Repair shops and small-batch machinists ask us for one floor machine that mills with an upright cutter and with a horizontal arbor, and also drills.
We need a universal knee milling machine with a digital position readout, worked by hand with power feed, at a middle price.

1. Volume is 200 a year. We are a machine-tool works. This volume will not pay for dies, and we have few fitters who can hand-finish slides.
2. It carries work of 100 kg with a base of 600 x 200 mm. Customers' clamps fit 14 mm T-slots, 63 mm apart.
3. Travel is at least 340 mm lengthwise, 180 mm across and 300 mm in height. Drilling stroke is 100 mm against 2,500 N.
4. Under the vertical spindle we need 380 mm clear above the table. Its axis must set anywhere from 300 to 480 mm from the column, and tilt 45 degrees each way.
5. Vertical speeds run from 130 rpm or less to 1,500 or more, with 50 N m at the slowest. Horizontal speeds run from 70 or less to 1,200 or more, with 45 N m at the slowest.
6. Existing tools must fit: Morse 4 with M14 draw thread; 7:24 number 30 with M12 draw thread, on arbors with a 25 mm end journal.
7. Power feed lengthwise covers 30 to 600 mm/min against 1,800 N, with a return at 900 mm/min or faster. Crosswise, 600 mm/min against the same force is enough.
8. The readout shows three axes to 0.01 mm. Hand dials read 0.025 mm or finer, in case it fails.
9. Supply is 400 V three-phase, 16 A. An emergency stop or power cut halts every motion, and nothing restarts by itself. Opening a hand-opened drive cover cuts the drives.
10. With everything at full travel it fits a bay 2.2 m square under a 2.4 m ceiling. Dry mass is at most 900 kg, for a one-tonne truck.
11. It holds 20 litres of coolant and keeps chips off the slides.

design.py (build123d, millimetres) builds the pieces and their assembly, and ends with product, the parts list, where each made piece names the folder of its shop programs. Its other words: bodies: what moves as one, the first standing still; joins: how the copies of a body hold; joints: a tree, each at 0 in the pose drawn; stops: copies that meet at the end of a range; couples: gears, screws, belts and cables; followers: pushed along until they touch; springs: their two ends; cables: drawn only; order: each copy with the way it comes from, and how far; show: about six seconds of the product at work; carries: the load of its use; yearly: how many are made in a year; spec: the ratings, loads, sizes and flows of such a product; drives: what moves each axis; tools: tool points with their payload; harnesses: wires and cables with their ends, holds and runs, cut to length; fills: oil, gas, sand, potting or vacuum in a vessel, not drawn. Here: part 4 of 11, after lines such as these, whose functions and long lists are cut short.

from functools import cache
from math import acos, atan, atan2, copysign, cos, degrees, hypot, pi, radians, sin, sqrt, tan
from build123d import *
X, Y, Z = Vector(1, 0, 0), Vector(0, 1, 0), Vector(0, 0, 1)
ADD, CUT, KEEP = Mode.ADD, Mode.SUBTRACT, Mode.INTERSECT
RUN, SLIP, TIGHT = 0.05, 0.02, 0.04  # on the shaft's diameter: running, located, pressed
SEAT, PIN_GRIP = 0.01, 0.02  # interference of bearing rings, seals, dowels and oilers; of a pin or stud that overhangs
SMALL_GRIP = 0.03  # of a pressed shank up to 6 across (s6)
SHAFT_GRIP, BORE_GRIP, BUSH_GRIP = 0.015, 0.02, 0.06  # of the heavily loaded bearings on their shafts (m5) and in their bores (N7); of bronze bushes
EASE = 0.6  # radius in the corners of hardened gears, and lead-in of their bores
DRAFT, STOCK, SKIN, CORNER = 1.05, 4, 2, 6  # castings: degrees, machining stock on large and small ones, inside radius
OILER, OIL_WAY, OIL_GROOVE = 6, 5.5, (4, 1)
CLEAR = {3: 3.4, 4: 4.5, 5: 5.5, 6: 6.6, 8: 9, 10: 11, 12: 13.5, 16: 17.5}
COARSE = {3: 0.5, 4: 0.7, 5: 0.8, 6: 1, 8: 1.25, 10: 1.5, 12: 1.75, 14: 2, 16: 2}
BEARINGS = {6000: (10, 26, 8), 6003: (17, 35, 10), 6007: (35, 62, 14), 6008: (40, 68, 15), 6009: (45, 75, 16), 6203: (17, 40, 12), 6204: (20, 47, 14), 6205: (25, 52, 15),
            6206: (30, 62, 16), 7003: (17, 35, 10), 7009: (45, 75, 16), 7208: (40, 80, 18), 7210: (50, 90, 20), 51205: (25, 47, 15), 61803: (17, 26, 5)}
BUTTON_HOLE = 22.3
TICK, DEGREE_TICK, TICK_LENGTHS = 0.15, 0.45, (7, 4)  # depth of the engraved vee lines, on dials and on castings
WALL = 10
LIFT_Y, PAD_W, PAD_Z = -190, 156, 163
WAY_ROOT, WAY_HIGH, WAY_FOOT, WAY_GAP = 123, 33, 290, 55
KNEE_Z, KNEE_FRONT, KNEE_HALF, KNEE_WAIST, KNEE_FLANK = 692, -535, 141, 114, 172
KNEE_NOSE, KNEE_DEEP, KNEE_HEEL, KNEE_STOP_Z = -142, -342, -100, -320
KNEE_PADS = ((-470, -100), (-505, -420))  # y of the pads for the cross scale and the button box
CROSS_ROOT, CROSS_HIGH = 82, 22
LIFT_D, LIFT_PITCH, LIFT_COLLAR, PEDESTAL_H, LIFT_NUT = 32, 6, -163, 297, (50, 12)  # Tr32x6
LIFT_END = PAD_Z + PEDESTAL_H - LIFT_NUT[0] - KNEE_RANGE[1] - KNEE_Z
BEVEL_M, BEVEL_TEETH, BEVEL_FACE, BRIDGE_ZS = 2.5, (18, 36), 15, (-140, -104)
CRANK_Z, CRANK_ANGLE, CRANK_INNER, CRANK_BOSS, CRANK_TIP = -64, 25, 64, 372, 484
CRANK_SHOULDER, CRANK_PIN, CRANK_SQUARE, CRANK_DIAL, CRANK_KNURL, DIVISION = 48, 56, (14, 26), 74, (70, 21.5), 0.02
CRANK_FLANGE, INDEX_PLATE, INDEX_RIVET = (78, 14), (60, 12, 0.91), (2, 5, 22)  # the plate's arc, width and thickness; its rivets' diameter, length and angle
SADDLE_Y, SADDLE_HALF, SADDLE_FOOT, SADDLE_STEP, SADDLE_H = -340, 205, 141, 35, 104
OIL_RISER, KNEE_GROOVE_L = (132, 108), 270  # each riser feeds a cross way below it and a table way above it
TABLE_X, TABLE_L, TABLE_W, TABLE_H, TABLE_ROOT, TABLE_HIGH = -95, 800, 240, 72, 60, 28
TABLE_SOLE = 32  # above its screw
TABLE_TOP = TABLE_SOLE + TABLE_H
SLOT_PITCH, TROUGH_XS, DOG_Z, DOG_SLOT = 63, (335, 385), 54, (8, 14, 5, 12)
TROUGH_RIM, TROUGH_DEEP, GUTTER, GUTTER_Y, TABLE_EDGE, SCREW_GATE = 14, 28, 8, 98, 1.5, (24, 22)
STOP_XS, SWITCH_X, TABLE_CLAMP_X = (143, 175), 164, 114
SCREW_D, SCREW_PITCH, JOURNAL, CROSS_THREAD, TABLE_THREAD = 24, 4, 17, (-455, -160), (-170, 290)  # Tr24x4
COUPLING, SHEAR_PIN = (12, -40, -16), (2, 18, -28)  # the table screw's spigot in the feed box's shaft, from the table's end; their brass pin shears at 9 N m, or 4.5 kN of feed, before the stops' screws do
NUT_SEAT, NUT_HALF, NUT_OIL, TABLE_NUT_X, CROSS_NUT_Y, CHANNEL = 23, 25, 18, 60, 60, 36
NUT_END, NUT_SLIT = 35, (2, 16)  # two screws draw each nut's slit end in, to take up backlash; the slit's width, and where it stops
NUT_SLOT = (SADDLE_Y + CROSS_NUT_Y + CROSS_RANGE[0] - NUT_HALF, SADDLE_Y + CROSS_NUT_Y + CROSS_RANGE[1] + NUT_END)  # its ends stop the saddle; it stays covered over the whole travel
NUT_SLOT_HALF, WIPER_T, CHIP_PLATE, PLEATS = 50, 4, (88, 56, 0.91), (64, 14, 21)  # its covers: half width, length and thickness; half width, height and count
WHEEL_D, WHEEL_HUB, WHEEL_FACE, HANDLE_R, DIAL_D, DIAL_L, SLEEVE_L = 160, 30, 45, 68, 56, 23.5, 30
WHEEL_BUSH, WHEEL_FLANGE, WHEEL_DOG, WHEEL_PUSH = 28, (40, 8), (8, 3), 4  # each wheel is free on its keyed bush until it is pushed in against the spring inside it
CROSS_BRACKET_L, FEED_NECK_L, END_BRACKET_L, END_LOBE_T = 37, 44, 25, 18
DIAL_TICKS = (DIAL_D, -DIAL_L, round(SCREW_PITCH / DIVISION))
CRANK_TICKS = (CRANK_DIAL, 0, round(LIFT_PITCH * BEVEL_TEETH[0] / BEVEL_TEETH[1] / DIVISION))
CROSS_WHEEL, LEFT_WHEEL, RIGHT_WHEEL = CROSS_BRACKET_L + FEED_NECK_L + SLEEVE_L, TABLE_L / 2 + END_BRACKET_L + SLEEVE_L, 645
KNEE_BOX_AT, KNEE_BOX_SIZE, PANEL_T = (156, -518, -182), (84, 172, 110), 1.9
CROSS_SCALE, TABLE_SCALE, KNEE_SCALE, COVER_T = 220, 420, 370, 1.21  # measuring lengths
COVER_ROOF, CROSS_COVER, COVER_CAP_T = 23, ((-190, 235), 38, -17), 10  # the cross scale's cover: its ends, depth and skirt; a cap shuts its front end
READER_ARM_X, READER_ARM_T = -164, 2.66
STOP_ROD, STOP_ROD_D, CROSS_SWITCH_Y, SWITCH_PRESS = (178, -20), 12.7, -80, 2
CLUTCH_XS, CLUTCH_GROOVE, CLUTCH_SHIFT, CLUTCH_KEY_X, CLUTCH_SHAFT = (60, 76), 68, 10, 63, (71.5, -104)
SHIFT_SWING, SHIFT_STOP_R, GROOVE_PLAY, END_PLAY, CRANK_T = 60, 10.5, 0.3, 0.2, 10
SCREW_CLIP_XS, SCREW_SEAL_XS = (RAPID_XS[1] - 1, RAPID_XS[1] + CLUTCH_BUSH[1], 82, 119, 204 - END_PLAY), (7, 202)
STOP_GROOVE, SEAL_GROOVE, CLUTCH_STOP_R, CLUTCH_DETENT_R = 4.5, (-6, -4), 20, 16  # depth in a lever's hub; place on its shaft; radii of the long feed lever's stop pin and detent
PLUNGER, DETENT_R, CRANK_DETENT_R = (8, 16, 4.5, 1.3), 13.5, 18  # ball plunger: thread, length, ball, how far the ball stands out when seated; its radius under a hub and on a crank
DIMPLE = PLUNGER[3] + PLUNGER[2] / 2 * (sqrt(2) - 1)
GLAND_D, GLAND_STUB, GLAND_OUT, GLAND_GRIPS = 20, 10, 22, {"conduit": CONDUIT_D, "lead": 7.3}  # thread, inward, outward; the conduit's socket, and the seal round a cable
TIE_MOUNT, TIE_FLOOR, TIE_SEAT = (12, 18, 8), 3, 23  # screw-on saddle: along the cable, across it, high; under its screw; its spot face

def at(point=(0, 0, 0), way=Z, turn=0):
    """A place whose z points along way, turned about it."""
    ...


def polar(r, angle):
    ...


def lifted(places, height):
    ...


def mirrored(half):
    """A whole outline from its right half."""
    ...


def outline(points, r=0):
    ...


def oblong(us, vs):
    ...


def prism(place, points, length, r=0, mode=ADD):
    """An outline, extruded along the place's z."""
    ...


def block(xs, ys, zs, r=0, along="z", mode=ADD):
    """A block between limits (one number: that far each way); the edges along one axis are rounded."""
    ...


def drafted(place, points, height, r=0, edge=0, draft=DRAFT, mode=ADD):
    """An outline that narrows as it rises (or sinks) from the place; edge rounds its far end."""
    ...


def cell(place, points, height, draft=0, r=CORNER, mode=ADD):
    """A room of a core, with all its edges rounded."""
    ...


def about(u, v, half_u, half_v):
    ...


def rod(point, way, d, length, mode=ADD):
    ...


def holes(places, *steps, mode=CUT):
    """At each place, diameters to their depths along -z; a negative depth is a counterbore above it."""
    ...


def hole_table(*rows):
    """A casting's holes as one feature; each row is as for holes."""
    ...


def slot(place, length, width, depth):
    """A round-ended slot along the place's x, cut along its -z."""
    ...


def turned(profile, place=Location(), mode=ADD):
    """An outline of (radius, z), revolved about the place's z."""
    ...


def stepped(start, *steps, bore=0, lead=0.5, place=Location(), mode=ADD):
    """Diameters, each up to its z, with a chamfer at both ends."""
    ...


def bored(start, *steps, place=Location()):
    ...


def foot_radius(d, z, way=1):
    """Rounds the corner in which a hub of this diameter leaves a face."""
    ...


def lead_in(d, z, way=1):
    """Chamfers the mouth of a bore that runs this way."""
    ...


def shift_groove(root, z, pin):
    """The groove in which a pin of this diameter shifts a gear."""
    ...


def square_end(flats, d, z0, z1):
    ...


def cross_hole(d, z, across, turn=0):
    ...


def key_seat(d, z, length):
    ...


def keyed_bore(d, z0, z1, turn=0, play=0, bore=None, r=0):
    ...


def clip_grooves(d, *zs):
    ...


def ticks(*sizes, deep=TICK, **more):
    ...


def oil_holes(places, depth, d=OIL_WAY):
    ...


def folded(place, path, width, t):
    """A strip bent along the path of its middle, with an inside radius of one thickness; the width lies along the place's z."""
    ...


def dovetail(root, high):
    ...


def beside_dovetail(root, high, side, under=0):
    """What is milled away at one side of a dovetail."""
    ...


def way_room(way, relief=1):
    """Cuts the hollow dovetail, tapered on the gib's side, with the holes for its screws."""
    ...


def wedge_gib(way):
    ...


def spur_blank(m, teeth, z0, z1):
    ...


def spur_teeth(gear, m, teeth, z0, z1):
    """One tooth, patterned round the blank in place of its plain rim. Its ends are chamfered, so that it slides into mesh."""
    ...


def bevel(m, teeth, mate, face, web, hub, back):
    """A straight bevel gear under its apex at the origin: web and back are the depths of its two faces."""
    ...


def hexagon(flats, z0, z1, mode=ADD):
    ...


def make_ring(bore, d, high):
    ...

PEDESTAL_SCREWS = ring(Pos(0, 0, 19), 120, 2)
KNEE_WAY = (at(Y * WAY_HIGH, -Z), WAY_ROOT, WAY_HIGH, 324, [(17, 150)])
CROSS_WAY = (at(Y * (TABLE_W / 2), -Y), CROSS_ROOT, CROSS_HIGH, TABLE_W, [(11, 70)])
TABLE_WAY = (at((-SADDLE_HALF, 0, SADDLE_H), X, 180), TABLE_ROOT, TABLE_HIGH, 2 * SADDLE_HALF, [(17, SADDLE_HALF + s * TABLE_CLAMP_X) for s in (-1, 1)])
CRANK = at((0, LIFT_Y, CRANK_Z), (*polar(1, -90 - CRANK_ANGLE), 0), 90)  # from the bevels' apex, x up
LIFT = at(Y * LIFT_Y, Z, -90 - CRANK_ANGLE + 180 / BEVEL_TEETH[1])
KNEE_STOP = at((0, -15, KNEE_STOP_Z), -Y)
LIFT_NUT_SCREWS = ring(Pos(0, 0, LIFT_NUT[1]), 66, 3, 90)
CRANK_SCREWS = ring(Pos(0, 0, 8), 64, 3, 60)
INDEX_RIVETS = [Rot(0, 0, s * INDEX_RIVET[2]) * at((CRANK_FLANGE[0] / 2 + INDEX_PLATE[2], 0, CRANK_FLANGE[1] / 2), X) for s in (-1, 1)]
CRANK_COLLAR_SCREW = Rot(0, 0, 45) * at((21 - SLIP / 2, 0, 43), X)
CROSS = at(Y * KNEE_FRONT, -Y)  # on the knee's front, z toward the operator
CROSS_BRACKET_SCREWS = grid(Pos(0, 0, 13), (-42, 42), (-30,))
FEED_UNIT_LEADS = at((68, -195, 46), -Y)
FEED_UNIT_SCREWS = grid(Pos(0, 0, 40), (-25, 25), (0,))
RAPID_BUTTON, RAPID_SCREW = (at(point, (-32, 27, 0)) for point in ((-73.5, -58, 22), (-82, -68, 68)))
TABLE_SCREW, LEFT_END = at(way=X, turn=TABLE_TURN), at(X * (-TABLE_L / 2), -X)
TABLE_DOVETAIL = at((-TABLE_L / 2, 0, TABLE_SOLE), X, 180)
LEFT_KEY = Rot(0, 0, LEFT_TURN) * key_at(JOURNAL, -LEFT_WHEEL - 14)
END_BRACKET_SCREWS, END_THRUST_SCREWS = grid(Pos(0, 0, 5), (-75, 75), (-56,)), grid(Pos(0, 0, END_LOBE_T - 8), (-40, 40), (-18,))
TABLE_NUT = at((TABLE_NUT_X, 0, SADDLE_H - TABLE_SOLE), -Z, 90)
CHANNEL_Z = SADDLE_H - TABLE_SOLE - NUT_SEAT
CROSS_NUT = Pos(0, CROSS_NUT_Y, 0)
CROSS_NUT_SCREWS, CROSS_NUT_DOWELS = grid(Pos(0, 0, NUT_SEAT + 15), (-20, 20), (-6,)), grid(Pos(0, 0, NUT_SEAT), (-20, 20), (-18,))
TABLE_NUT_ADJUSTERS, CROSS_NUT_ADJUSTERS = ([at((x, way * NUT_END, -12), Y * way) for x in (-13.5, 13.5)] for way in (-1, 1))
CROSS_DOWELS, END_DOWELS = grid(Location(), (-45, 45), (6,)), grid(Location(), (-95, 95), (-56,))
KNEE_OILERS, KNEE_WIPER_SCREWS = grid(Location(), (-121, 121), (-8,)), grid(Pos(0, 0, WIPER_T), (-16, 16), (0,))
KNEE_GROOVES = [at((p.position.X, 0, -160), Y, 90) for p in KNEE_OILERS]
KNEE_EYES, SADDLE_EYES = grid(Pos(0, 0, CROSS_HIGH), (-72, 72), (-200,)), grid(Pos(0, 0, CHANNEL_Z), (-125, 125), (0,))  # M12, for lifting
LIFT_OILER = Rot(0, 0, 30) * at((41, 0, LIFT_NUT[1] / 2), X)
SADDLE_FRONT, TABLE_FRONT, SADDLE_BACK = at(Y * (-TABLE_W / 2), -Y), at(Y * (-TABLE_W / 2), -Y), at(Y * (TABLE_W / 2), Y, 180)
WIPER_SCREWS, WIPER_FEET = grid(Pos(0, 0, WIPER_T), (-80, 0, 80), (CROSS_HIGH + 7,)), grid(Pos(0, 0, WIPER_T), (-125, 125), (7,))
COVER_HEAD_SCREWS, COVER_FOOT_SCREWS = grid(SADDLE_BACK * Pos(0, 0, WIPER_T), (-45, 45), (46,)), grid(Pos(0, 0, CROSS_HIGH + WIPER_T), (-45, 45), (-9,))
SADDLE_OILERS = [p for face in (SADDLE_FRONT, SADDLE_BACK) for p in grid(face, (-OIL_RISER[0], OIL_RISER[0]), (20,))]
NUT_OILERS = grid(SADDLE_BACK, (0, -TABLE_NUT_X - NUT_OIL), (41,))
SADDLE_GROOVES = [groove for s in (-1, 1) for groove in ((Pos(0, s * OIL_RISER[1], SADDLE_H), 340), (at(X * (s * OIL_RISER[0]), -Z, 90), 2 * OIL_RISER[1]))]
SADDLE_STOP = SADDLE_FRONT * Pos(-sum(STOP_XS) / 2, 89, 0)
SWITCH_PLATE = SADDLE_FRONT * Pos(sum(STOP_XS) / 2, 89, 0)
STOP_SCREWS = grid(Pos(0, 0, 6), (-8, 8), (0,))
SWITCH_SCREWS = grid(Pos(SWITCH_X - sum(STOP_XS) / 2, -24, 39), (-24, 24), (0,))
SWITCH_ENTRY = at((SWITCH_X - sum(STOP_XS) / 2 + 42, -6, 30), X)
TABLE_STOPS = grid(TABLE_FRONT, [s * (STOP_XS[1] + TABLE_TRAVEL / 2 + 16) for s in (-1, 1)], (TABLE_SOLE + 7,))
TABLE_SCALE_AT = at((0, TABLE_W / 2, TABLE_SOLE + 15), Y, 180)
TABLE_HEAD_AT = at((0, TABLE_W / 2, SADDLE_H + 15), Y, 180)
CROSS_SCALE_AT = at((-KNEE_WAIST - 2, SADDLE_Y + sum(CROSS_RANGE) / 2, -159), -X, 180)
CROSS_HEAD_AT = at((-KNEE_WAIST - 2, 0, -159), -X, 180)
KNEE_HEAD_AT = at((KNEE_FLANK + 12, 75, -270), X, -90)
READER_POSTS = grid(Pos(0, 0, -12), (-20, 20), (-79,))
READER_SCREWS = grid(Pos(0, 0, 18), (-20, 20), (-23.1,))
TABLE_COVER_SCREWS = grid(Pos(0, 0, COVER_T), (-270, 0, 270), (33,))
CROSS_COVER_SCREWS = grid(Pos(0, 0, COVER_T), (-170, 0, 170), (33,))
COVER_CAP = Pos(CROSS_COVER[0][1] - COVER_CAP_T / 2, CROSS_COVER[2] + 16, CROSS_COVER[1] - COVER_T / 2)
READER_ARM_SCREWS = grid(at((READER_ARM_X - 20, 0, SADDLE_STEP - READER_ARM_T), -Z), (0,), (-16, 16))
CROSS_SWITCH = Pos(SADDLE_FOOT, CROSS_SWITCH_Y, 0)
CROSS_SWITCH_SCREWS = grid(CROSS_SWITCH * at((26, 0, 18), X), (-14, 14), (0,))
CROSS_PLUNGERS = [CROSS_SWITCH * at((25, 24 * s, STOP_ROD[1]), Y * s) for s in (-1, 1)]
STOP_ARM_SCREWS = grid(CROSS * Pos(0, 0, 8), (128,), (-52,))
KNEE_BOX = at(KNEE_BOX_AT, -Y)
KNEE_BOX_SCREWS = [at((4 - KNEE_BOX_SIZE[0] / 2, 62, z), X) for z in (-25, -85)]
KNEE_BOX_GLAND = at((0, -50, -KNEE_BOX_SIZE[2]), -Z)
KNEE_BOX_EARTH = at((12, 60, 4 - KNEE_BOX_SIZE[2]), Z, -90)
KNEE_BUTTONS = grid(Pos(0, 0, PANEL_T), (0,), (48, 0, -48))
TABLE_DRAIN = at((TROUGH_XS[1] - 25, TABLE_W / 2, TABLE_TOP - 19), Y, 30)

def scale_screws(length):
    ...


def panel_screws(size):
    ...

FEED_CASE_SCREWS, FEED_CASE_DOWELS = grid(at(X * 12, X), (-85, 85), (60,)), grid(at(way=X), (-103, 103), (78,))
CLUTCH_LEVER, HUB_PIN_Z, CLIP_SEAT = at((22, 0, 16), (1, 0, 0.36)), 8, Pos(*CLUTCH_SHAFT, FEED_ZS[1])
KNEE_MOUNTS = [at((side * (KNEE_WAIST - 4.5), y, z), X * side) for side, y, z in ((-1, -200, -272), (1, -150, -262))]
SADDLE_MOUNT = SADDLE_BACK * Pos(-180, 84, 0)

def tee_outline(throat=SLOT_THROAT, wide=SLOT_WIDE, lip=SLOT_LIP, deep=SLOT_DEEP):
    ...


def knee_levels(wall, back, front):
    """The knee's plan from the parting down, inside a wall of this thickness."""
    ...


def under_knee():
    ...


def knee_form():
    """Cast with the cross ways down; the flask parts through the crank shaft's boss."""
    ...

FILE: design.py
def knee_hollow():
    """Open underneath, with a bridge for the lifting screw and the crank shaft"""
    front, half = KNEE_FRONT + 16, KNEE_HALF - WALL
    with BuildPart() as core:
        loft(list(knee_levels(WALL, -16, front)), ruled=True)
        drafted(Pos(0, 0, CRANK_Z), oblong((-half, half), (front, -16)), -WALL - CRANK_Z, 8, 5)
        under_knee()
        cell(Pos(0, 0, -30), oblong((-56, 56), (front + 8, -30)), 44)
        block(NUT_SLOT_HALF - STOCK, (NUT_SLOT[0] + STOCK, NUT_SLOT[1] - STOCK), (0, CROSS_HIGH + STOCK), 12)
        block(KNEE_WAIST, (LIFT_Y - 100, LIFT_Y + 45), (BRIDGE_ZS[0], BRIDGE_ZS[0] + 12), 4, "x", CUT)
        stepped(BRIDGE_ZS[0] - 4, (76, BRIDGE_ZS[1]), lead=2, place=LIFT, mode=CUT)
        stepped(CRANK_INNER - 4, (72, CRANK_INNER + 20), lead=0, place=CRANK, mode=CUT)
        prism(CRANK * Pos(0, 0, CRANK_INNER - 4), oblong((BRIDGE_ZS[0] + 2 - CRANK_Z, 0), (-30, 30)), 24, mode=CUT)
        stepped(262, (92, CRANK_BOSS), lead=4, place=CRANK, mode=CUT)
        holes(STOP_ARM_SCREWS, (26, 38))
        stepped(CRANK_INNER - 8, (42, CRANK_BOSS + STOCK + 2), lead=0, place=CRANK)
    return core.part

def make_knee():
    form, hollow = knee_form(), knee_hollow()
    with BuildPart() as knee:
        add(form)
        add(hollow, mode=CUT)
        with BuildPart(mode=KEEP):  # what the machining leaves
            block(2 * KNEE_FLANK, (2 * KNEE_FRONT, WAY_HIGH), (KNEE_DEEP, CROSS_HIGH))
            block((-70, KNEE_FLANK), (KNEE_FRONT - 10, KNEE_FRONT), (CRANK_Z - 1, CROSS_HIGH), mode=CUT)
            for side, x, top in ((-1, KNEE_WAIST + 2, -112), (1, KNEE_WAIST, -95)):
                prism(at(Y * WAY_HIGH, -Y), beside_dovetail(CROSS_ROOT, CROSS_HIGH, side), WAY_HIGH - KNEE_FRONT, mode=CUT)
                block((side * x, side * KNEE_HALF), KNEE_PADS[side > 0], (-180, top), mode=CUT)
            way_room(KNEE_WAY, 0)
            block(NUT_SLOT_HALF, NUT_SLOT, (0, CROSS_HIGH), 12, mode=CUT)
            bored(CRANK_INNER - 5, (CRANK_SHOULDER, CRANK_INNER), (52 - SEAT, CRANK_BOSS), (84, CRANK_BOSS + 20), place=CRANK)
            bored(BRIDGE_ZS[0] - 5, (47 - BORE_GRIP, BRIDGE_ZS[0]), (36, BRIDGE_ZS[1] - 15), (52 - SEAT, BRIDGE_ZS[1]), place=LIFT)
            oil_holes(KNEE_OILERS, 34, 3.5)
            for place in KNEE_GROOVES:
                slot(place, KNEE_GROOVE_L, *OIL_GROOVE)
                rod((place.position.X, 0, -30), -Y, 3, 8, CUT)
            hole_table(
                (COVER_FOOT_SCREWS, (4, 16)),
                ([CROSS], (29, 30)),
                ([KNEE_STOP * Pos(0, 0, 1)], (12, 16)),
                (KNEE_EYES, (12, 24)),
                ([CROSS_SCALE_AT * p for p in scale_screws(CROSS_SCALE)], (4, 36)),
                ([CROSS_SCALE_AT * p for p in CROSS_COVER_SCREWS], (4, 12.5)),
                ([CRANK * Pos(0, 0, CRANK_BOSS) * p for p in CRANK_SCREWS], (5, 22)),
                ([CROSS * p for p in CROSS_BRACKET_SCREWS], (8, 34)),
                (STOP_ARM_SCREWS, (8, 26)),
                ([CROSS * p for p in CROSS_DOWELS], (6 - SEAT, 14)),
                ([KNEE_BOX * p for p in KNEE_BOX_SCREWS], (6, 20)),
                ([KNEE_HEAD_AT * p for p in READER_POSTS], (4, 16), (12, -5)),
                ([place * p for place in KNEE_OILERS for p in KNEE_WIPER_SCREWS], (4, 16)),
                (KNEE_MOUNTS, (4, 16), (TIE_SEAT, -8)),
            )
    return knee.part


@cache
def make_knee_wiper():
    with BuildPart() as wiper:
        block(24, 8, (0, WIPER_T))
        Hole(4.5)
        holes(KNEE_WIPER_SCREWS, (CLEAR[4], WIPER_T))
    return wiper.part


def make_chip_plate():
    half, length, t = CHIP_PLATE
    low, near = CROSS_HIGH + 0.3 + t / 2, WIPER_T + t / 2
    with BuildPart() as plate:  # in front of the saddle, over the slot of the cross nut
        folded(at(X * -half, X), [(CROSS_HIGH + 13, near), (low, near), (low, WIPER_T + length)], 2 * half, t)
        holes(WIPER_SCREWS, (CLEAR[4], -t))
    return plate.part


def make_way_cover():
    half, high, count = PLEATS
    head, foot, low = SADDLE_Y + TABLE_W / 2, -16, CROSS_HIGH + 0.3
    start = head + 2 * WIPER_T
    folds = [(head, low + high), *((start + (foot - start) * k / count, low + high * (1 - k % 2)) for k in range(count + 1))]
    with BuildPart() as cover:  # behind the saddle
        prism(at(X * -half, X), [*folds, *((y, z + 1) for y, z in folds[::-1])], 2 * half)
        block(half, (head, head + WIPER_T), (low + high, 52))
        block(dovetail(CROSS_ROOT, CROSS_HIGH)[1][0], (foot, 0), (CROSS_HIGH, CROSS_HIGH + WIPER_T))  # wipes the column's way between the knee's wipers
        holes([Pos(0, SADDLE_Y, 0) * p for p in COVER_HEAD_SCREWS] + COVER_FOOT_SCREWS, (CLEAR[4], WIPER_T))
        block(6, (head, head + WIPER_T), (low + high, 47), mode=CUT)  # round the oiler
    return cover.part


@cache
def make_knee_gib():
    return wedge_gib(KNEE_WAY)


def pedestal_form():
    """Cast lying, parted through its axis: its flat faces fall away to both sides."""
    draws = lambda high: prism(at(Y * 80, -Y), [(0, -STOCK), (78, -SKIN), (78, high + SKIN), (0, high + STOCK), (-78, high + SKIN), (-78, -SKIN)], 160, mode=KEEP)
    with BuildPart() as form:
        rod(Z * -STOCK, Z, 150 + 2 * SKIN, 19 + 2 * STOCK)
        draws(19)
        turned([(0, 18), (54, 18), (45, 27), (44, PEDESTAL_H + STOCK), (0, PEDESTAL_H + STOCK)])
        draws(PEDESTAL_H)
    return form.part


def pedestal_hollow():
    with BuildPart() as core:
        turned([(0, -STOCK), (34, -STOCK), (34, PEDESTAL_H - 58), (21, PEDESTAL_H - 42), (21, PEDESTAL_H + STOCK), (0, PEDESTAL_H + STOCK)])
    return core.part


def make_pedestal():
    form, hollow = pedestal_form(), pedestal_hollow()
    with BuildPart() as pedestal:
        add(form)
        add(hollow, mode=CUT)
        turned([(24, 0), (75, 0), (75, 17), (73, 19), (49, 19), (46, 22), (46, PEDESTAL_H), (24, PEDESTAL_H)], mode=KEEP)
        holes(PEDESTAL_SCREWS, (CLEAR[10], 19))
        holes(lifted(LIFT_NUT_SCREWS, PEDESTAL_H), (6, 30))
    return pedestal.part


@cache
def make_lift_nut():
    with BuildPart() as nut:
        stepped(-LIFT_NUT[0], (48 - RUN, 0), (82, LIFT_NUT[1]), bore=LIFT_D)
        holes(LIFT_NUT_SCREWS, (CLEAR[6], LIFT_NUT[1]))
        holes([LIFT_OILER], (OILER - SEAT, 30))
    return nut.part


@cache
def make_lift_screw():
    with BuildPart() as screw:
        stepped(LIFT_END, (LIFT_D, LIFT_COLLAR), (44, BRIDGE_ZS[0] - 15), (25 + SHAFT_GRIP, BRIDGE_ZS[1]), (20 - SLIP, CRANK_Z - 21), (12, CRANK_Z - 1), lead=1)
        key_seat(20, CRANK_Z - 30, 14)
    return screw.part


@cache
def make_thrust_washer(housing):
    bore, d, high = BEARINGS[51205]
    with BuildPart() as washer:  # the housing washer carries the ball row
        turned(oblong((bore / 2 + 1, d / 2), (0, 5)) if housing else oblong((bore / 2, d / 2 - 0.1), (high - 5, high)))
        with Locations((0, 0, high / 2)):
            Torus((bore + d) / 4, 4 if housing else 4.02, mode=ADD if housing else CUT)
    return washer.part


@cache
def make_bevel_wheel():
    with BuildPart() as wheel:
        bevel(BEVEL_M, *BEVEL_TEETH[::-1], BEVEL_FACE, 20, 33, CRANK_Z - BRIDGE_ZS[1])
        keyed_bore(20, -45, -15)
    return wheel.part


@cache
def make_bevel_pinion():
    with BuildPart() as pinion:
        bevel(BEVEL_M, *BEVEL_TEETH, BEVEL_FACE, 34, 30, CRANK_INNER)
        rod(Z * -CRANK_INNER, Z, CRANK_SHOULDER - 0.5, CRANK_INNER, KEEP)  # it passes its bearing's shoulder
        Hole(8)
        cross_hole(5, -CRANK_PIN, 32)
    return pinion.part


@cache
def make_crank_shaft():
    with BuildPart() as shaft:
        stepped(36, (16 - SLIP, CRANK_INNER), (25 + SEAT, CRANK_INNER + 15), (31.75, CRANK_BOSS - 15), (25 + SEAT, CRANK_BOSS), (22 - SLIP, CRANK_TIP - CRANK_SQUARE[1]), (18, CRANK_TIP), lead=1)
        square_end(CRANK_SQUARE[0], 19, CRANK_TIP - CRANK_SQUARE[1], CRANK_TIP)
        cross_hole(5 - SEAT, CRANK_PIN, 20)
    return shaft.part


@cache
def make_crank_flange():
    with BuildPart() as flange:
        stepped(0, CRANK_FLANGE, bore=40, lead=1)
        holes(CRANK_SCREWS, (CLEAR[5], 8), (9.5, -6))
        holes(INDEX_RIVETS, (INDEX_RIVET[0], INDEX_RIVET[1] + 2))
    return flange.part


def make_index_plate():
    (d, high), (arc, width, t) = CRANK_FLANGE, INDEX_PLATE
    with BuildPart() as plate:
        revolve(Rot(0, 0, -arc / 2) * (Plane.XZ * outline(about((d + t) / 2, high / 2, t / 2, width / 2))), Axis.Z, arc)
        block((d / 2 + t - 2 * TICK, d), TICK / 2, (0, high), mode=CUT)  # the line that the dial is read by
        holes(INDEX_RIVETS, (INDEX_RIVET[0] + 0.2, 2 * t))
    return plate.part


@cache
def make_drive_rivet(d, length):
    with BuildPart() as rivet:  # ISO 8746
        stepped(-length, (d + TIGHT, 0), (1.8 * d, 0.65 * d), lead=0)
        fillet(rivet.edges().sort_by(Axis.Z)[-1], 0.6 * d)
    return rivet.part


@cache
def make_crank_collar():
    with BuildPart() as collar:
        stepped(0, (33, 14.3), (44, 36), (66, 50), bore=22, lead=1)
        holes([CRANK_COLLAR_SCREW * Pos(0, 0, 14)], (8, 26))
    return collar.part


@cache
def make_crank_dial():
    with BuildPart() as dial:
        stepped(0, (CRANK_DIAL, 11), CRANK_KNURL, bore=44 + RUN)
        rod(Z * 16, X, 5, 40, CUT)
        ticks(*CRANK_TICKS)
    return dial.part


# ---- Saddle and cross feed
def saddle_form():
    """Parted under its wings; both ways are cast as plain channels."""
    z, y = SADDLE_STEP - STOCK, TABLE_W / 2 + STOCK + 1
    top, sole = Pos(0, 0, SADDLE_H + STOCK), Pos(0, 0, -STOCK)
    with BuildPart() as form:
        drafted(Pos(0, 0, z), about(0, 0, SADDLE_HALF + 1, y), SADDLE_H + STOCK - z, 8)
        drafted(Pos(0, 0, z), about(0, 0, SADDLE_FOOT + STOCK, y), -SADDLE_STEP, 6)
        drafted(top, about(0, 0, 2 * SADDLE_HALF, TABLE_ROOT - STOCK), -TABLE_HIGH - 1, 8, 5, 3, CUT)
        drafted(top, about(0, 0, 2 * SADDLE_HALF, CHANNEL - 2), CHANNEL_Z - SADDLE_H, 8, 5, 3, CUT)
        drafted(sole, about(0, 0, CROSS_ROOT - STOCK, TABLE_W), CROSS_HIGH + 1, 8, 5, 3, CUT)
    return form.part


def saddle_hollow():
    with BuildPart() as core:  # three cells under the table's ways
        for x in (-128, 0, 128):
            cell(Pos(0, 0, CHANNEL_Z + SKIN), about(x, 0, 58, 96), 14, r=5)
    return core.part


def make_saddle():
    form, hollow = saddle_form(), saddle_hollow()
    with BuildPart() as saddle:
        add(form)
        add(hollow, mode=CUT)
        with BuildPart(mode=KEEP):  # what the machining leaves
            prism(SADDLE_BACK, mirrored([(SADDLE_FOOT, 0), (SADDLE_FOOT, SADDLE_STEP), (SADDLE_HALF + 5, SADDLE_STEP), (SADDLE_HALF + 5, SADDLE_H)]), -TABLE_W)
            way_room(CROSS_WAY)
            way_room(TABLE_WAY)
            block(SADDLE_HALF + 5, CHANNEL, (CHANNEL_Z, SADDLE_H), mode=CUT)
            bored(NUT_SEAT, (25, NUT_SEAT + 11), (CLEAR[8], NUT_SEAT + 17), (15, 80), place=TABLE_NUT)
            oil_holes(SADDLE_OILERS, TABLE_W / 2 - OIL_RISER[1], 3.5)  # oil ways to both slides and both nuts
            for place, length in SADDLE_GROOVES:
                slot(place, length, *OIL_GROOVE)
            for oiler, y, z in zip(NUT_OILERS, (CROSS_NUT_Y + NUT_OIL, 0), (NUT_SEAT, CHANNEL_Z)):
                oil_holes([oiler], TABLE_W / 2 - y + 3)
                holes([Pos(oiler.position.X, y, z)], (3.5, z - oiler.position.Z))
            hole_table(
                ([CROSS_NUT * p for p in CROSS_NUT_SCREWS], (CLEAR[8], 15), (15, -40)),
                ([CROSS_NUT * p for p in lifted(CROSS_NUT_DOWELS, 30)], (6 - SEAT, 30), (CLEAR[6], -25)),
                (SADDLE_EYES, (12, 24)),
                ([face * p for face in (SADDLE_FRONT, SADDLE_BACK) for p in WIPER_SCREWS + WIPER_FEET] + COVER_HEAD_SCREWS, (4, 16)),
                ([place * p for place in (SADDLE_STOP, SWITCH_PLATE) for p in STOP_SCREWS] + READER_ARM_SCREWS, (5, 20)),
                ([TABLE_HEAD_AT * p for p in READER_SCREWS], (4, 30)),
                (CROSS_SWITCH_SCREWS, (4, 39)),
                ([SADDLE_MOUNT], (4, 14)),
                ([Pos(x, y, SADDLE_H) for x, y in about(0, 0, *OIL_RISER)], (OIL_WAY, SADDLE_H)),
            )
    return saddle.part


@cache
def make_saddle_gib():
    return wedge_gib(CROSS_WAY)


@cache
def make_table_gib():
    return wedge_gib(TABLE_WAY)


@cache
def make_wiper():
    with BuildPart() as wiper:  # lies on the knee's flats, and on the flanks and top of its dovetail
        prism(Location(), mirrored([(SADDLE_FOOT - 1, 0), (SADDLE_FOOT - 1, 14), (124, 14), (118, CROSS_HIGH + 12)]), WIPER_T)
        prism(Location(), dovetail(CROSS_ROOT, CROSS_HIGH), WIPER_T, mode=CUT)
        holes(WIPER_SCREWS + WIPER_FEET, (CLEAR[4], WIPER_T))
    return wiper.part


def slit_nut(half, way, adjusters):
    """A feed screw's nut along y, with its slit end toward this way."""
    block(half, (-way * NUT_HALF, way * NUT_END), (-18, NUT_SEAT), 2)
    rod(Y * -NUT_END, Y, SCREW_D, 2 * NUT_END, CUT)
    block(half, (way * NUT_HALF, way * (NUT_HALF + NUT_SLIT[0])), (-18, NUT_SLIT[1]), mode=CUT)
    holes(adjusters, (CLEAR[5], NUT_END - NUT_HALF), (5, 24))


def make_feed_nut():
    with BuildPart() as nut:  # the table's, right hand
        slit_nut(20, -1, TABLE_NUT_ADJUSTERS)
        rod(Z * NUT_SEAT, Z, 25 - SLIP, 10)
        holes([Pos(0, 0, NUT_SEAT + 10)], (8, 17))
        holes([Pos(0, -NUT_OIL, NUT_SEAT)], (3.5, NUT_SEAT))
    return nut.part


def make_cross_nut():
    with BuildPart() as nut:  # left hand
        slit_nut(29, 1, CROSS_NUT_ADJUSTERS)
        holes(CROSS_NUT_SCREWS, (8, 36))
        holes(CROSS_NUT_DOWELS, (6, 14))
        holes([Pos(0, NUT_OIL, NUT_SEAT)], (3.5, NUT_SEAT))
    return nut.part


def make_cross_spacer():
    return make_ring(JOURNAL + 0.5, 22, CROSS_BRACKET_L - 20)  # between the inner rings of a back-to-back pair: its length sets their preload


def make_table_spacer():
    return make_ring(JOURNAL + 0.5, 22, END_BRACKET_L - 20)


def wheel_end(hub, short=1):
    """The steps of a shaft under a hand wheel whose hub begins here. Where the journal ends short, the nut clamps the hub; else it seats on the journal."""
    return (JOURNAL, hub + WHEEL_HUB - short), (12, hub + WHEEL_HUB + 14)


@cache
def make_cross_screw():
    with BuildPart() as screw:
        stepped(CROSS_THREAD[0], (SCREW_D, -8), (22, 0), *wheel_end(CROSS_WHEEL), lead=1)
        key_seat(JOURNAL, CROSS_BRACKET_L + FEED_NECK_L / 2, 20)
        key_seat(JOURNAL, CROSS_WHEEL + 14, 20)
    return screw.part


def cross_bracket_form():
    with BuildPart() as form:
        drafted(Pos(0, 0, -SKIN), oblong((-56, 56), (-46, 21.5)), 22 + SKIN, 5, 2)
        drafted(Pos(0, 0, -SKIN), about(0, 0, 35, 22), CROSS_BRACKET_L + 2 * SKIN, 10)
    return form.part


def make_cross_bracket():
    form = cross_bracket_form()
    with BuildPart() as bracket:
        add(form)
        block(60, 60, (0, CROSS_BRACKET_L), mode=KEEP)
        bored(0, (35 - SEAT, 10), (29, CROSS_BRACKET_L - 10), (35 - SEAT, CROSS_BRACKET_L))
        holes(CROSS_BRACKET_SCREWS, (CLEAR[8], 13), (14, -9))
        holes(CROSS_DOWELS, (6 + SLIP, -22))
        holes(lifted(FEED_UNIT_SCREWS, CROSS_BRACKET_L), (6, 56))
    return bracket.part


@cache
def make_feed_unit_case():
    """On the cross screw's axis: y up, z toward the operator."""
    level = lambda y, xs, zs, r: at(Y * y, -Y) * outline(oblong(xs, zs), r)
    with BuildPart() as case:
        loft([level(-195, (-87, 84), (-2, 92), 8), level(-74, (-87, 84), (-2, 92), 8), level(-42, (-60, 60), (2, 56), 8)], ruled=True)
        block(50, (-70, 44), (0, FEED_NECK_L + 5), 22)
        fillet(case.faces().filter_by(Axis.Z).sort_by_distance((0, 0, FEED_NECK_L + 5))[0].edges().filter_by_position(Axis.Y, -40, 50), 5)
        rod((-8, -195, 44), -Y, 100, 10)
        stepped(0, (18, 8), (15, 18), lead=0, place=FEED_UNIT_LEADS)  # the sleeve of its two leads
        bored(-12, (11.4, 18), place=FEED_UNIT_LEADS)
        bored(0, (30.1, FEED_NECK_L), (36, 60))
        prism(Pos(0, 0, FEED_NECK_L + 5), oblong((-DEGREE_TICK / 2, DEGREE_TICK / 2), (DIAL_D / 2 + 1, DIAL_D / 2 + 10)), -DEGREE_TICK, mode=CUT)  # the line that the cross dial is read by, cut before the unit is fitted
        holes(FEED_UNIT_SCREWS, (CLEAR[6], 40), (11, -10))
        prism(Pos(0, 0, 91.5), [(-4, -90), (4, -124), (74, -124), (74, -90)], 1, 2, CUT)  # fields of the plates
        prism(Pos(0, 0, 91.5), [(8, -134), (13, -157), (72, -157), (72, -134)], 1, 2, CUT)
        block((-88, -86.5), (-188, -86), (9, 81), 6, "x", CUT)
        for k in range(3):
            slot(at((-58 + 14 * k, -104 - 6 * k, 92), Z, 55), 48, 3, 1)
        turned([(0, -1), (3, -1), (3, 1), (2, 2), (0, 2)], RAPID_SCREW)  # the screw beside the rapid button
        holes(lifted([RAPID_SCREW], 2), (2.5, 1.5))
    return case.part


@cache
def make_feed_unit_sleeve():
    with BuildPart() as sleeve:
        stepped(0, (22, 1), (30, FEED_NECK_L), lead=0)
        keyed_bore(JOURNAL, 0, FEED_NECK_L)
    return sleeve.part


@cache
def make_feed_unit_lever():
    with BuildPart() as lever:
        turned([(0, -0.5), (25, -0.5), (25, 10), (20, 19), (0, 19)])
        rod((0, -15, 10), (-0.08, -0.87, 0.48), 9, 62)
    return lever.part


@cache
def make_feed_unit_grip():
    with BuildPart() as grip:
        turned([(0, 0), (8, 0), (18, 27), (0, 30)])
        fillet(grip.edges().filter_by(GeomType.CIRCLE).sort_by(Axis.Z)[-1], 6)
    return grip.part


@cache
def make_speed_knob():
    with BuildPart() as knob:  # its dial is sunk in its face, with a line for each step
        turned([(0, 0), (17, 0), (15, 19), (14, 20), (13, 20), (13, 19), (0, 19)])
        for k in range(10):
            prism(at(Z * 19, Z, 32 * k), oblong((7, 11), (-0.25, 0.25)), -0.3, mode=CUT)
    return knob.part


@cache
def make_toggle_boot():
    with BuildPart() as boot:  # a rubber cap, moulded on its nut
        hexagon(18, 0, 4)
        turned([(0, 4), (7, 4), (6, 9), (3.5, 11), (3.5, 20), (2, 22), (0, 22)])
    return boot.part


@cache
def make_rapid_button():
    with BuildPart() as button:  # a rubber dome in its ring
        stepped(0, (20, 4), (14, 12), lead=0)
        fillet(button.edges().sort_by(Axis.Z)[-1], 6)
    return button.part


@cache
def make_knob(d, length, foot=0):
    with BuildPart() as knob:
        turned([(0, 0), ((foot or d) / 2, 0), (d / 2, 0.7 * length), (d / 2 - 1, 0.9 * length), (0.36 * d, length), (0, length)])
    return knob.part


@cache
def make_dial_sleeve():
    with BuildPart() as sleeve:
        stepped(-SLEEVE_L, (22, 2 - SLEEVE_L), (34, 0), bore=JOURNAL + SLIP)
    return sleeve.part


@cache
def make_dial():
    with BuildPart() as dial:
        stepped(-DIAL_L, (DIAL_D, -0.2), bore=34 + RUN)
        rod(Z * -7, X, 5, 30, CUT)
        ticks(*DIAL_TICKS)
    return dial.part


@cache
def make_hand_wheel():
    (flange, high), (dog, long), skirt = WHEEL_FLANGE, WHEEL_DOG, WHEEL_PUSH + 0.5
    floor = high + WHEEL_PUSH
    with BuildPart() as wheel:
        turned([(0, skirt), (25, skirt), (27, skirt + 2), (27, 17), (45, 21), (HANDLE_R, 29), (HANDLE_R, 39), (44, 28), (22, 26), (20, WHEEL_HUB), (0, WHEEL_HUB)])
        revolve(Plane.XZ * outline(oblong((WHEEL_D / 2 - 22, WHEEL_D / 2), (WHEEL_FACE - 20, WHEEL_FACE)), 7), Axis.Z)
        bored(0, (flange + 1, floor))
        block(dog / 2, flange / 2 + 1, (floor - long, floor))
        bored(0, (WHEEL_BUSH, WHEEL_HUB - 2), (WHEEL_BUSH + 5, WHEEL_HUB))
        holes([Pos(HANDLE_R, 0, WHEEL_FACE)], (8, 16))
    return wheel.part


@cache
def make_wheel_bush():
    (flange, high), (dog, long) = WHEEL_FLANGE, WHEEL_DOG
    with BuildPart() as bush:
        stepped(0, WHEEL_FLANGE, (WHEEL_BUSH - RUN, WHEEL_HUB - 2), (WHEEL_BUSH + 4, WHEEL_HUB))
        for side in (-1, 1):
            block(dog / 2 + 0.1, (side * (WHEEL_BUSH / 2 - 1), side * flange), (high - long - 0.5, high), mode=CUT)
        keyed_bore(JOURNAL, 0, WHEEL_HUB)
    return bush.part


@cache
def make_wheel_handle():
    with BuildPart() as handle:
        turned([(5, 0), (8, 0), (8.5, 14), (10.5, 62), (10.5, 78), (8.5, 81), (6.5, 81), (6.5, 76), (5, 76)])
    return handle.part


@cache
def make_handle_spindle():
    with BuildPart() as spindle:
        stepped(-13, (8, 0), (10, 76), (13, 80))
        block(7, 0.8, (78, 80), mode=CUT)
    return spindle.part


@cache
def make_cross_switch():
    with BuildPart() as switch:
        block((0, 30), 24, (-28, 28), 4, "x")
        holes([CROSS_SWITCH.inverse() * p for p in CROSS_PLUNGERS], (8 + RUN, 5))
        holes([CROSS_SWITCH.inverse() * p for p in CROSS_SWITCH_SCREWS], (CLEAR[4], 26), (8, -4))
    return switch.part


@cache
def make_stop_arm():
    x, y = STOP_ROD[0] - 128, STOP_ROD[1] + 52
    with BuildPart() as arm:
        prism(Rot(0, 0, degrees(atan2(y, x))), oblong((-12, hypot(x, y) + 12), (-12, 12)), 16, 6)
        holes([Pos(0, 0, 8)], (CLEAR[8], 8), (14, -8))
        holes([Pos(x, y, 16)], (12, 16))
    return arm.part


@cache
def make_stop_rod():
    with BuildPart() as bar:
        stepped(-320, (STOP_ROD_D, 0), (12 + TIGHT, 16))
    return bar.part


@cache
def make_stop_collar():
    with BuildPart() as collar:
        stepped(0, (30, 12), bore=12.8)
        rod(Z * 6, X, 5, 20, CUT)
    return collar.part


# ---- Table
def table_form():
    """Cast with its top down."""
    parting = Pos(0, 0, TABLE_SOLE - STOCK)
    with BuildPart() as form:
        drafted(parting, about(0, 0, TABLE_L / 2 + STOCK + 1, TABLE_W / 2 + STOCK + 1), TABLE_H + 2 * STOCK, 6, 4)
        drafted(parting, about(0, 0, TABLE_L / 2 + STOCK + 1, TABLE_ROOT + 23), -TABLE_HIGH, 6, 4)
    return form.part


def table_hollow():
    low = TABLE_SOLE - TABLE_HIGH - STOCK
    with BuildPart() as core:  # over the screw
        drafted(Pos(0, 0, low), about(0, 0, TABLE_L / 2 - 16, 48), 66 - low, 12, 10, 2)
    return core.part


@cache
def make_table():
    half, side, form, hollow = TABLE_L / 2, TABLE_W / 2, table_form(), table_hollow()
    with BuildPart() as table:
        add(form)
        add(hollow, mode=CUT)
        block(half, side, (TABLE_SOLE - TABLE_HIGH, TABLE_TOP), mode=KEEP)
        chamfer(table.edges().group_by(Axis.Z)[-1], TABLE_EDGE)
        block(half, SCREW_GATE[0], (0, SCREW_GATE[1]), mode=CUT)
        for s in (-1, 1):
            prism(TABLE_DOVETAIL, beside_dovetail(TABLE_ROOT, TABLE_HIGH, s), TABLE_L, mode=CUT)
            block((s * TROUGH_XS[0], s * TROUGH_XS[1]), side - TROUGH_RIM, (TABLE_TOP - TROUGH_DEEP, TABLE_TOP), TROUGH_RIM, mode=CUT)
            slot(Pos(0, s * GUTTER_Y, TABLE_TOP), sum(TROUGH_XS), GUTTER, GUTTER)  # coolant grooves
        for y in (-SLOT_PITCH, 0, SLOT_PITCH):
            prism(at((-TROUGH_XS[0], y, TABLE_TOP), X, 180), tee_outline(), 2 * TROUGH_XS[0], mode=CUT)
        prism(at((-half, -side, DOG_Z), X, -90), tee_outline(*DOG_SLOT), TABLE_L, mode=CUT)
        holes([TABLE_SCALE_AT * p for p in scale_screws(TABLE_SCALE)], (4, 30))
        holes([LEFT_END * p for p in END_DOWELS], (6 - SEAT, 14))
        holes([TABLE_SCALE_AT * p for p in TABLE_COVER_SCREWS], (4, 14))
        holes([place * p for place in TABLE_STOPS for p in STOP_SCREWS], (5, 20))
        holes([LEFT_END * p for p in END_BRACKET_SCREWS], (8, 26))
        holes([LEFT_END * p for p in END_THRUST_SCREWS], (8, 34))
        holes([Pos(half, 0, 0) * p for p in FEED_CASE_SCREWS], (10, 36))
        holes([Pos(half, 0, 0) * p for p in FEED_CASE_DOWELS], (6 - SEAT, 16))
        holes([TABLE_DRAIN], (16.66, 16))  # G3/8
    return table.part


@cache
def make_table_screw():
    half, (spigot, mouth, tip) = TABLE_L / 2, COUPLING
    with BuildPart() as screw:
        stepped(-LEFT_WHEEL - WHEEL_HUB - 14, (12, 1 - LEFT_WHEEL - WHEEL_HUB), (JOURNAL, -half), (22, TABLE_THREAD[0]), (SCREW_D, TABLE_THREAD[1]),
                (JOURNAL, half + mouth - 1), (spigot - RUN, half + tip), lead=1)
        slot(LEFT_KEY * Pos(0, 0, 5), 20, 5, 5)
        cross_hole(SHEAR_PIN[0], half + SHEAR_PIN[2], JOURNAL)
    return screw.part


OUTPUT_END = wheel_end(RIGHT_WHEEL - TABLE_L / 2, 0)


@cache
def make_feed_output_shaft():
    socket, mouth, tip = COUPLING
    with BuildPart() as shaft:  # runs through the feed box, and turns the table screw by the shear pin alone
        stepped(mouth, *OUTPUT_END)
        bored(mouth, (socket, tip + 2))
        cross_hole(SHEAR_PIN[0], SHEAR_PIN[2], JOURNAL + 1)
        key_seat(JOURNAL, RIGHT_WHEEL - TABLE_L / 2 + 14, 20)
        key_seat(JOURNAL, CLUTCH_KEY_X, 25)
        clip_grooves(JOURNAL, *SCREW_CLIP_XS)
    return shaft.part


def end_bracket_form():
    with BuildPart() as form:  # y points down
        drafted(Pos(0, 0, -SKIN), oblong((-112, 112), (4 - TABLE_TOP, -TABLE_SOLE)), 9 + SKIN, 6, 2, 2)
        drafted(Pos(0, 0, -SKIN), mirrored([(54, -TABLE_SOLE - 12), (54, -12), (26, 35)]), END_LOBE_T + SKIN, 6, 2, 2)  # takes the screw's thrust to the two screws beside it
        turned([(0, 8), (DIAL_D / 2 + 0.5, 8), (DIAL_D / 2, END_BRACKET_L + 6 + SKIN), (0, END_BRACKET_L + 6 + SKIN)])
        fillet([e for e in form.edges().filter_by(GeomType.CIRCLE) if e.radius > DIAL_D / 2 + 0.1], 2.5)
    return form.part


def make_end_bracket():
    form = end_bracket_form()
    with BuildPart() as bracket:
        add(form)
        block(TABLE_W, TABLE_W, (0, END_BRACKET_L + 6), mode=KEEP)
        bored(0, (35 - SEAT, 10), (29, END_BRACKET_L - 10), (35 - SEAT, END_BRACKET_L + 6))
        holes(END_BRACKET_SCREWS, (CLEAR[8], 5), (14, -4))
        holes(END_THRUST_SCREWS, (CLEAR[8], END_LOBE_T), (14, -8))
        holes(END_DOWELS, (6 + SLIP, -9))
        ticks(DIAL_D, END_BRACKET_L + 6, 1, deep=DEGREE_TICK, way=-1, place=Rot(0, 0, -90))  # the line that the table dial is read by, on top
    return bracket.part


def stop_block(ys):
    block(16, ys, (0, 12), 2)
    holes(STOP_SCREWS, (CLEAR[5], 6), (9.5, -6))


@cache
def make_saddle_stop():
    with BuildPart() as part:
        stop_block((-10, 21))
        block(16, (14, 21), (0, 1), mode=CUT)
    return part.part


@cache
def make_switch_plate():
    with BuildPart() as plate:  # the right-hand stop, which also carries the limit switch
        block((-27, 37), (-34, -10), (0, 12), 2)
        stop_block((-14, 21))
        fillet([e for e in plate.edges().filter_by(Axis.Z) if hypot(abs(e.center().X) - 16, e.center().Y + 10) < 0.1], 5)
        block(16, (14, 21), (0, 1), mode=CUT)
        holes(SWITCH_SCREWS, (4, 39))
    return plate.part


@cache
def make_table_stop():
    with BuildPart() as part:
        stop_block((-6.5, 7))
    return part.part

@cache
def make_table_switch():
    x = SWITCH_X - sum(STOP_XS) / 2
    with BuildPart() as switch:
        block((x - 34, x + 42), (-36, 12), (12, 48), 4)
        block((x - 27, x + 25), (12, 32), (27, 48), 3)
        slot(at((x, 32, 36), Y, 90), 10.1, 6.1, 6)
        holes(SWITCH_SCREWS, (CLEAR[4], 27), (8, -9))
        holes([SWITCH_ENTRY], (20, GLAND_STUB), (12, 45))  # its leads come from the contacts at the far end
    return switch.part


def make_switch_roller():
    with BuildPart() as roller:
        rod((0, 0, 0), Y, 20, 10)
        rod((0, -5, 6), Y, 6, 5)
    return roller.part


@cache
def make_dog():
    with BuildPart() as dog:
        prism(at(Y * 10, -Y), mirrored([(13, 0), (13, 14), (6, 20)]), 18)
        holes([Pos(0, 0, 10)], (CLEAR[6], 10), (11, -10))
    return dog.part


@cache
def make_dog_nut():
    with BuildPart() as nut:  # DIN 508, slot 8
        block(6.5, 6.5, (-11, -DOG_SLOT[2]))
        block(6.5, 3.8, (-DOG_SLOT[2], -1))
        Hole(3)
    return nut.part


@cache
def make_drain_elbow():
    with BuildPart() as elbow:
        stepped(-11, (16.66, 0), (22, 26))
        rod(Z * 15, X, 15, 36)
        bored(-11, (10, 20))
        rod(Z * 15, X, 9, 36, CUT)
    return elbow.part


# ---- Scales
@cache
def make_scale(length):
    with BuildPart() as scale:
        block((length + 138) / 2, 14.1, (0, 18), 2, "x")
        holes(scale_screws(length), (CLEAR[4], 18))
    return scale.part


@cache
def make_reader(hole):
    with BuildPart() as head:
        block(28, (-31.1, -15.1), (0, 18), 2)
        block(15, (-15.1, -14.15), (8, 10))  # its blade runs between the scale's lips
        holes(READER_SCREWS, (hole, 18))
    return head.part


def scale_cover(xs, deep, skirt, screws):
    with BuildPart() as cover:
        foot = COVER_T / 2
        folded(at(X * xs[0], X), [(41, foot), (COVER_ROOF, foot), (COVER_ROOF, deep), (skirt, deep)], xs[1] - xs[0], COVER_T)
        holes(screws, (CLEAR[4], COVER_T))
    return cover.part


@cache
def make_table_scale_cover():
    return scale_cover((-290, 290), 25, -20, TABLE_COVER_SCREWS)


@cache
def make_cross_scale_cover():
    return scale_cover(*CROSS_COVER, CROSS_COVER_SCREWS + lifted([COVER_CAP], COVER_T))


@cache
def make_cover_cap():
    _, y, deep = COVER_CAP.position
    with BuildPart() as cap:
        block(COVER_CAP_T / 2, (CROSS_COVER[2] - y, COVER_ROOF - COVER_T / 2 - y), (1 - deep, 0), 2, "x")
        holes([Location()], (4, 14))
    return cap.part


@cache
def make_reader_arm():
    with BuildPart() as arm:
        x, top = READER_ARM_X - READER_ARM_T / 2, SADDLE_STEP - READER_ARM_T / 2
        folded(at(Y * 28, -Y), [(x - 30, top), (x, top), (x, -192)], 56, READER_ARM_T)
        holes(READER_ARM_SCREWS, (CLEAR[5], READER_ARM_T))
        holes([CROSS_HEAD_AT * p for p in READER_SCREWS], (CLEAR[4], -40))
    return arm.part


@cache
def make_reader_plate():
    with BuildPart() as plate:
        block(28, (-88, -16), (0, READER_ARM_T), 4)
        holes(lifted(READER_SCREWS, -15) + lifted(READER_POSTS, 15), (CLEAR[4], 3))
    return plate.part


# ---- Button boxes: the open front lies on z = 0
def box_form(size, stock):
    """stock: beyond its left, right, lower and upper side."""
    width, high, deep = size
    with BuildPart() as form:
        drafted(Pos(0, 0, SKIN), oblong((-width / 2 - stock[0], width / 2 + stock[1]), (-high / 2 - stock[2], high / 2 + stock[3])), -deep - SKIN, 7, 3)
    return form.part


def box_hollow(size, walls):
    width, high, deep = size
    with BuildPart() as core:
        cell(Pos(0, 0, 4 - deep), oblong((walls[0] - width / 2, width / 2 - walls[1]), (walls[2] - high / 2, high / 2 - walls[3])), deep + 6, r=3)
        for u, v in about(0, 0, 1, 1):  # posts of the panel's screws
            block((u * (width / 2 - 14), u * width), (v * (high / 2 - 14), v * high), deep + 20, 6, mode=CUT)
    return core.part


def button_panel(size, buttons):
    with BuildPart() as panel:
        block(size[0] / 2 - 1, size[1] / 2 - 1, (0, PANEL_T), 6)
        holes(panel_screws(size), (CLEAR[4], PANEL_T))
        holes(buttons, (BUTTON_HOLE, PANEL_T))
    return panel.part


def knee_box_form():
    return box_form(KNEE_BOX_SIZE, (STOCK, 1, 1, 1))


def knee_box_hollow():
    return box_hollow(KNEE_BOX_SIZE, (4, 5, 5, 5))


def make_knee_box():
    form, hollow = knee_box_form(), knee_box_hollow()
    width, high, deep = KNEE_BOX_SIZE
    with BuildPart() as box:
        add(form)
        add(hollow, mode=CUT)
        block((-width / 2, width), high, (-deep, 0), mode=KEEP)
        holes(panel_screws(KNEE_BOX_SIZE), (4, 16))
        holes(KNEE_BOX_SCREWS, (CLEAR[6], 4))
        holes([KNEE_BOX_GLAND], (20.5, 4))
        holes([KNEE_BOX_EARTH], (6, 4))
    return box.part


@cache
def make_knee_panel():
    return button_panel(KNEE_BOX_SIZE, KNEE_BUTTONS)


# ---- Sliding clusters and their shifters
def cluster_sleeve(m, teeth, face, sizes):
    """The gear that slides on the key; its long hub carries the second one."""
    shaft, sleeve, _, _, groove, pin = sizes
    rim = m, teeth, 0, face
    with BuildPart() as gear:
        spur_blank(*rim)
        stepped(face - 1, (sleeve + TIGHT, groove + pin / 2 + 3))
        foot_radius(sleeve + TIGHT, face)
        keyed_bore(shaft, 0, groove + pin + 3, play=RUN, r=EASE)
        spur_teeth(gear, *rim)
    return gear.part


def cluster_wheel(m, teeth, face, gap, sizes):
    _, sleeve, root, collar, groove, pin = sizes
    rim = m, teeth, face + gap, 2 * face + gap
    with BuildPart() as gear:
        spur_blank(*rim)
        stepped(face, (root, face + gap + 1), (collar, groove + pin / 2 + 3), lead=0)
        foot_radius(root, face + gap, -1)
        foot_radius(collar, 2 * face + gap)
        shift_groove(root, groove, pin)
        Hole(sleeve / 2)
        lead_in(sleeve, face)
        spur_teeth(gear, *rim)
    return gear.part


def dimples(places):
    """Countersinks for the ball of a plunger whose nose is at each place."""
    for place in places:
        turned([(0, 0), (DIMPLE, 0), (0, DIMPLE)], place, CUT)


def hub_dimples(swing):
    return [Pos(*polar(DETENT_R, 270 - turn), 0) for turn in (0, swing)]


def stop_groove(swing, r=SHIFT_STOP_R):
    """A pin in this groove ends a lever's swing."""
    with BuildSketch() as groove:
        SlotArc(Edge.make_circle(r, start_angle=90 - swing / 2, end_angle=90 + swing / 2), 3 + RUN)
    extrude(groove.sketch, STOP_GROOVE, dir=Z, mode=CUT)


def lever_seats(places, sizes, beyond=1):
    """beyond: how far the hole goes past the shank; in a slim hub it runs out into the bore."""
    bar, _, shank, _ = sizes
    holes(places, (round(bar + 0.7), -8), (shank, shank + beyond))


def lever_rod(bar, length, shank, tip):
    """Its shoulder lies on z = 0."""
    neck = lambda d: d - 1.5 * COARSE[d]
    with BuildPart() as lever:
        stepped(-shank, (shank + (TIGHT if shank > 6 else SMALL_GRIP), 0), (bar, length), *([(neck(tip), length + 2), (tip, length + 1.3 * tip)] if tip else []))
    return lever.part


def shift_shaft(d, inside, outside, pin, pilot=0, hub_pin=0, clips=()):
    """It passes an O-ring in the wall under z = 0, and is pinned to its crank."""
    with BuildPart() as shaft:
        stepped(-inside - pilot, (d - 2 - SLIP, CRANK_T - inside), (d - RUN, SEAL_GROOVE[0]), (d - 2.5, SEAL_GROOVE[1]), (d - RUN, outside))
        cross_hole(pin, CRANK_T / 2 - inside, d, 90)
        if hub_pin:
            cross_hole(hub_pin, HUB_PIN_Z, d + 2, 90)
        if clips:
            clip_grooves(d - 2, *clips)
    return shaft.part
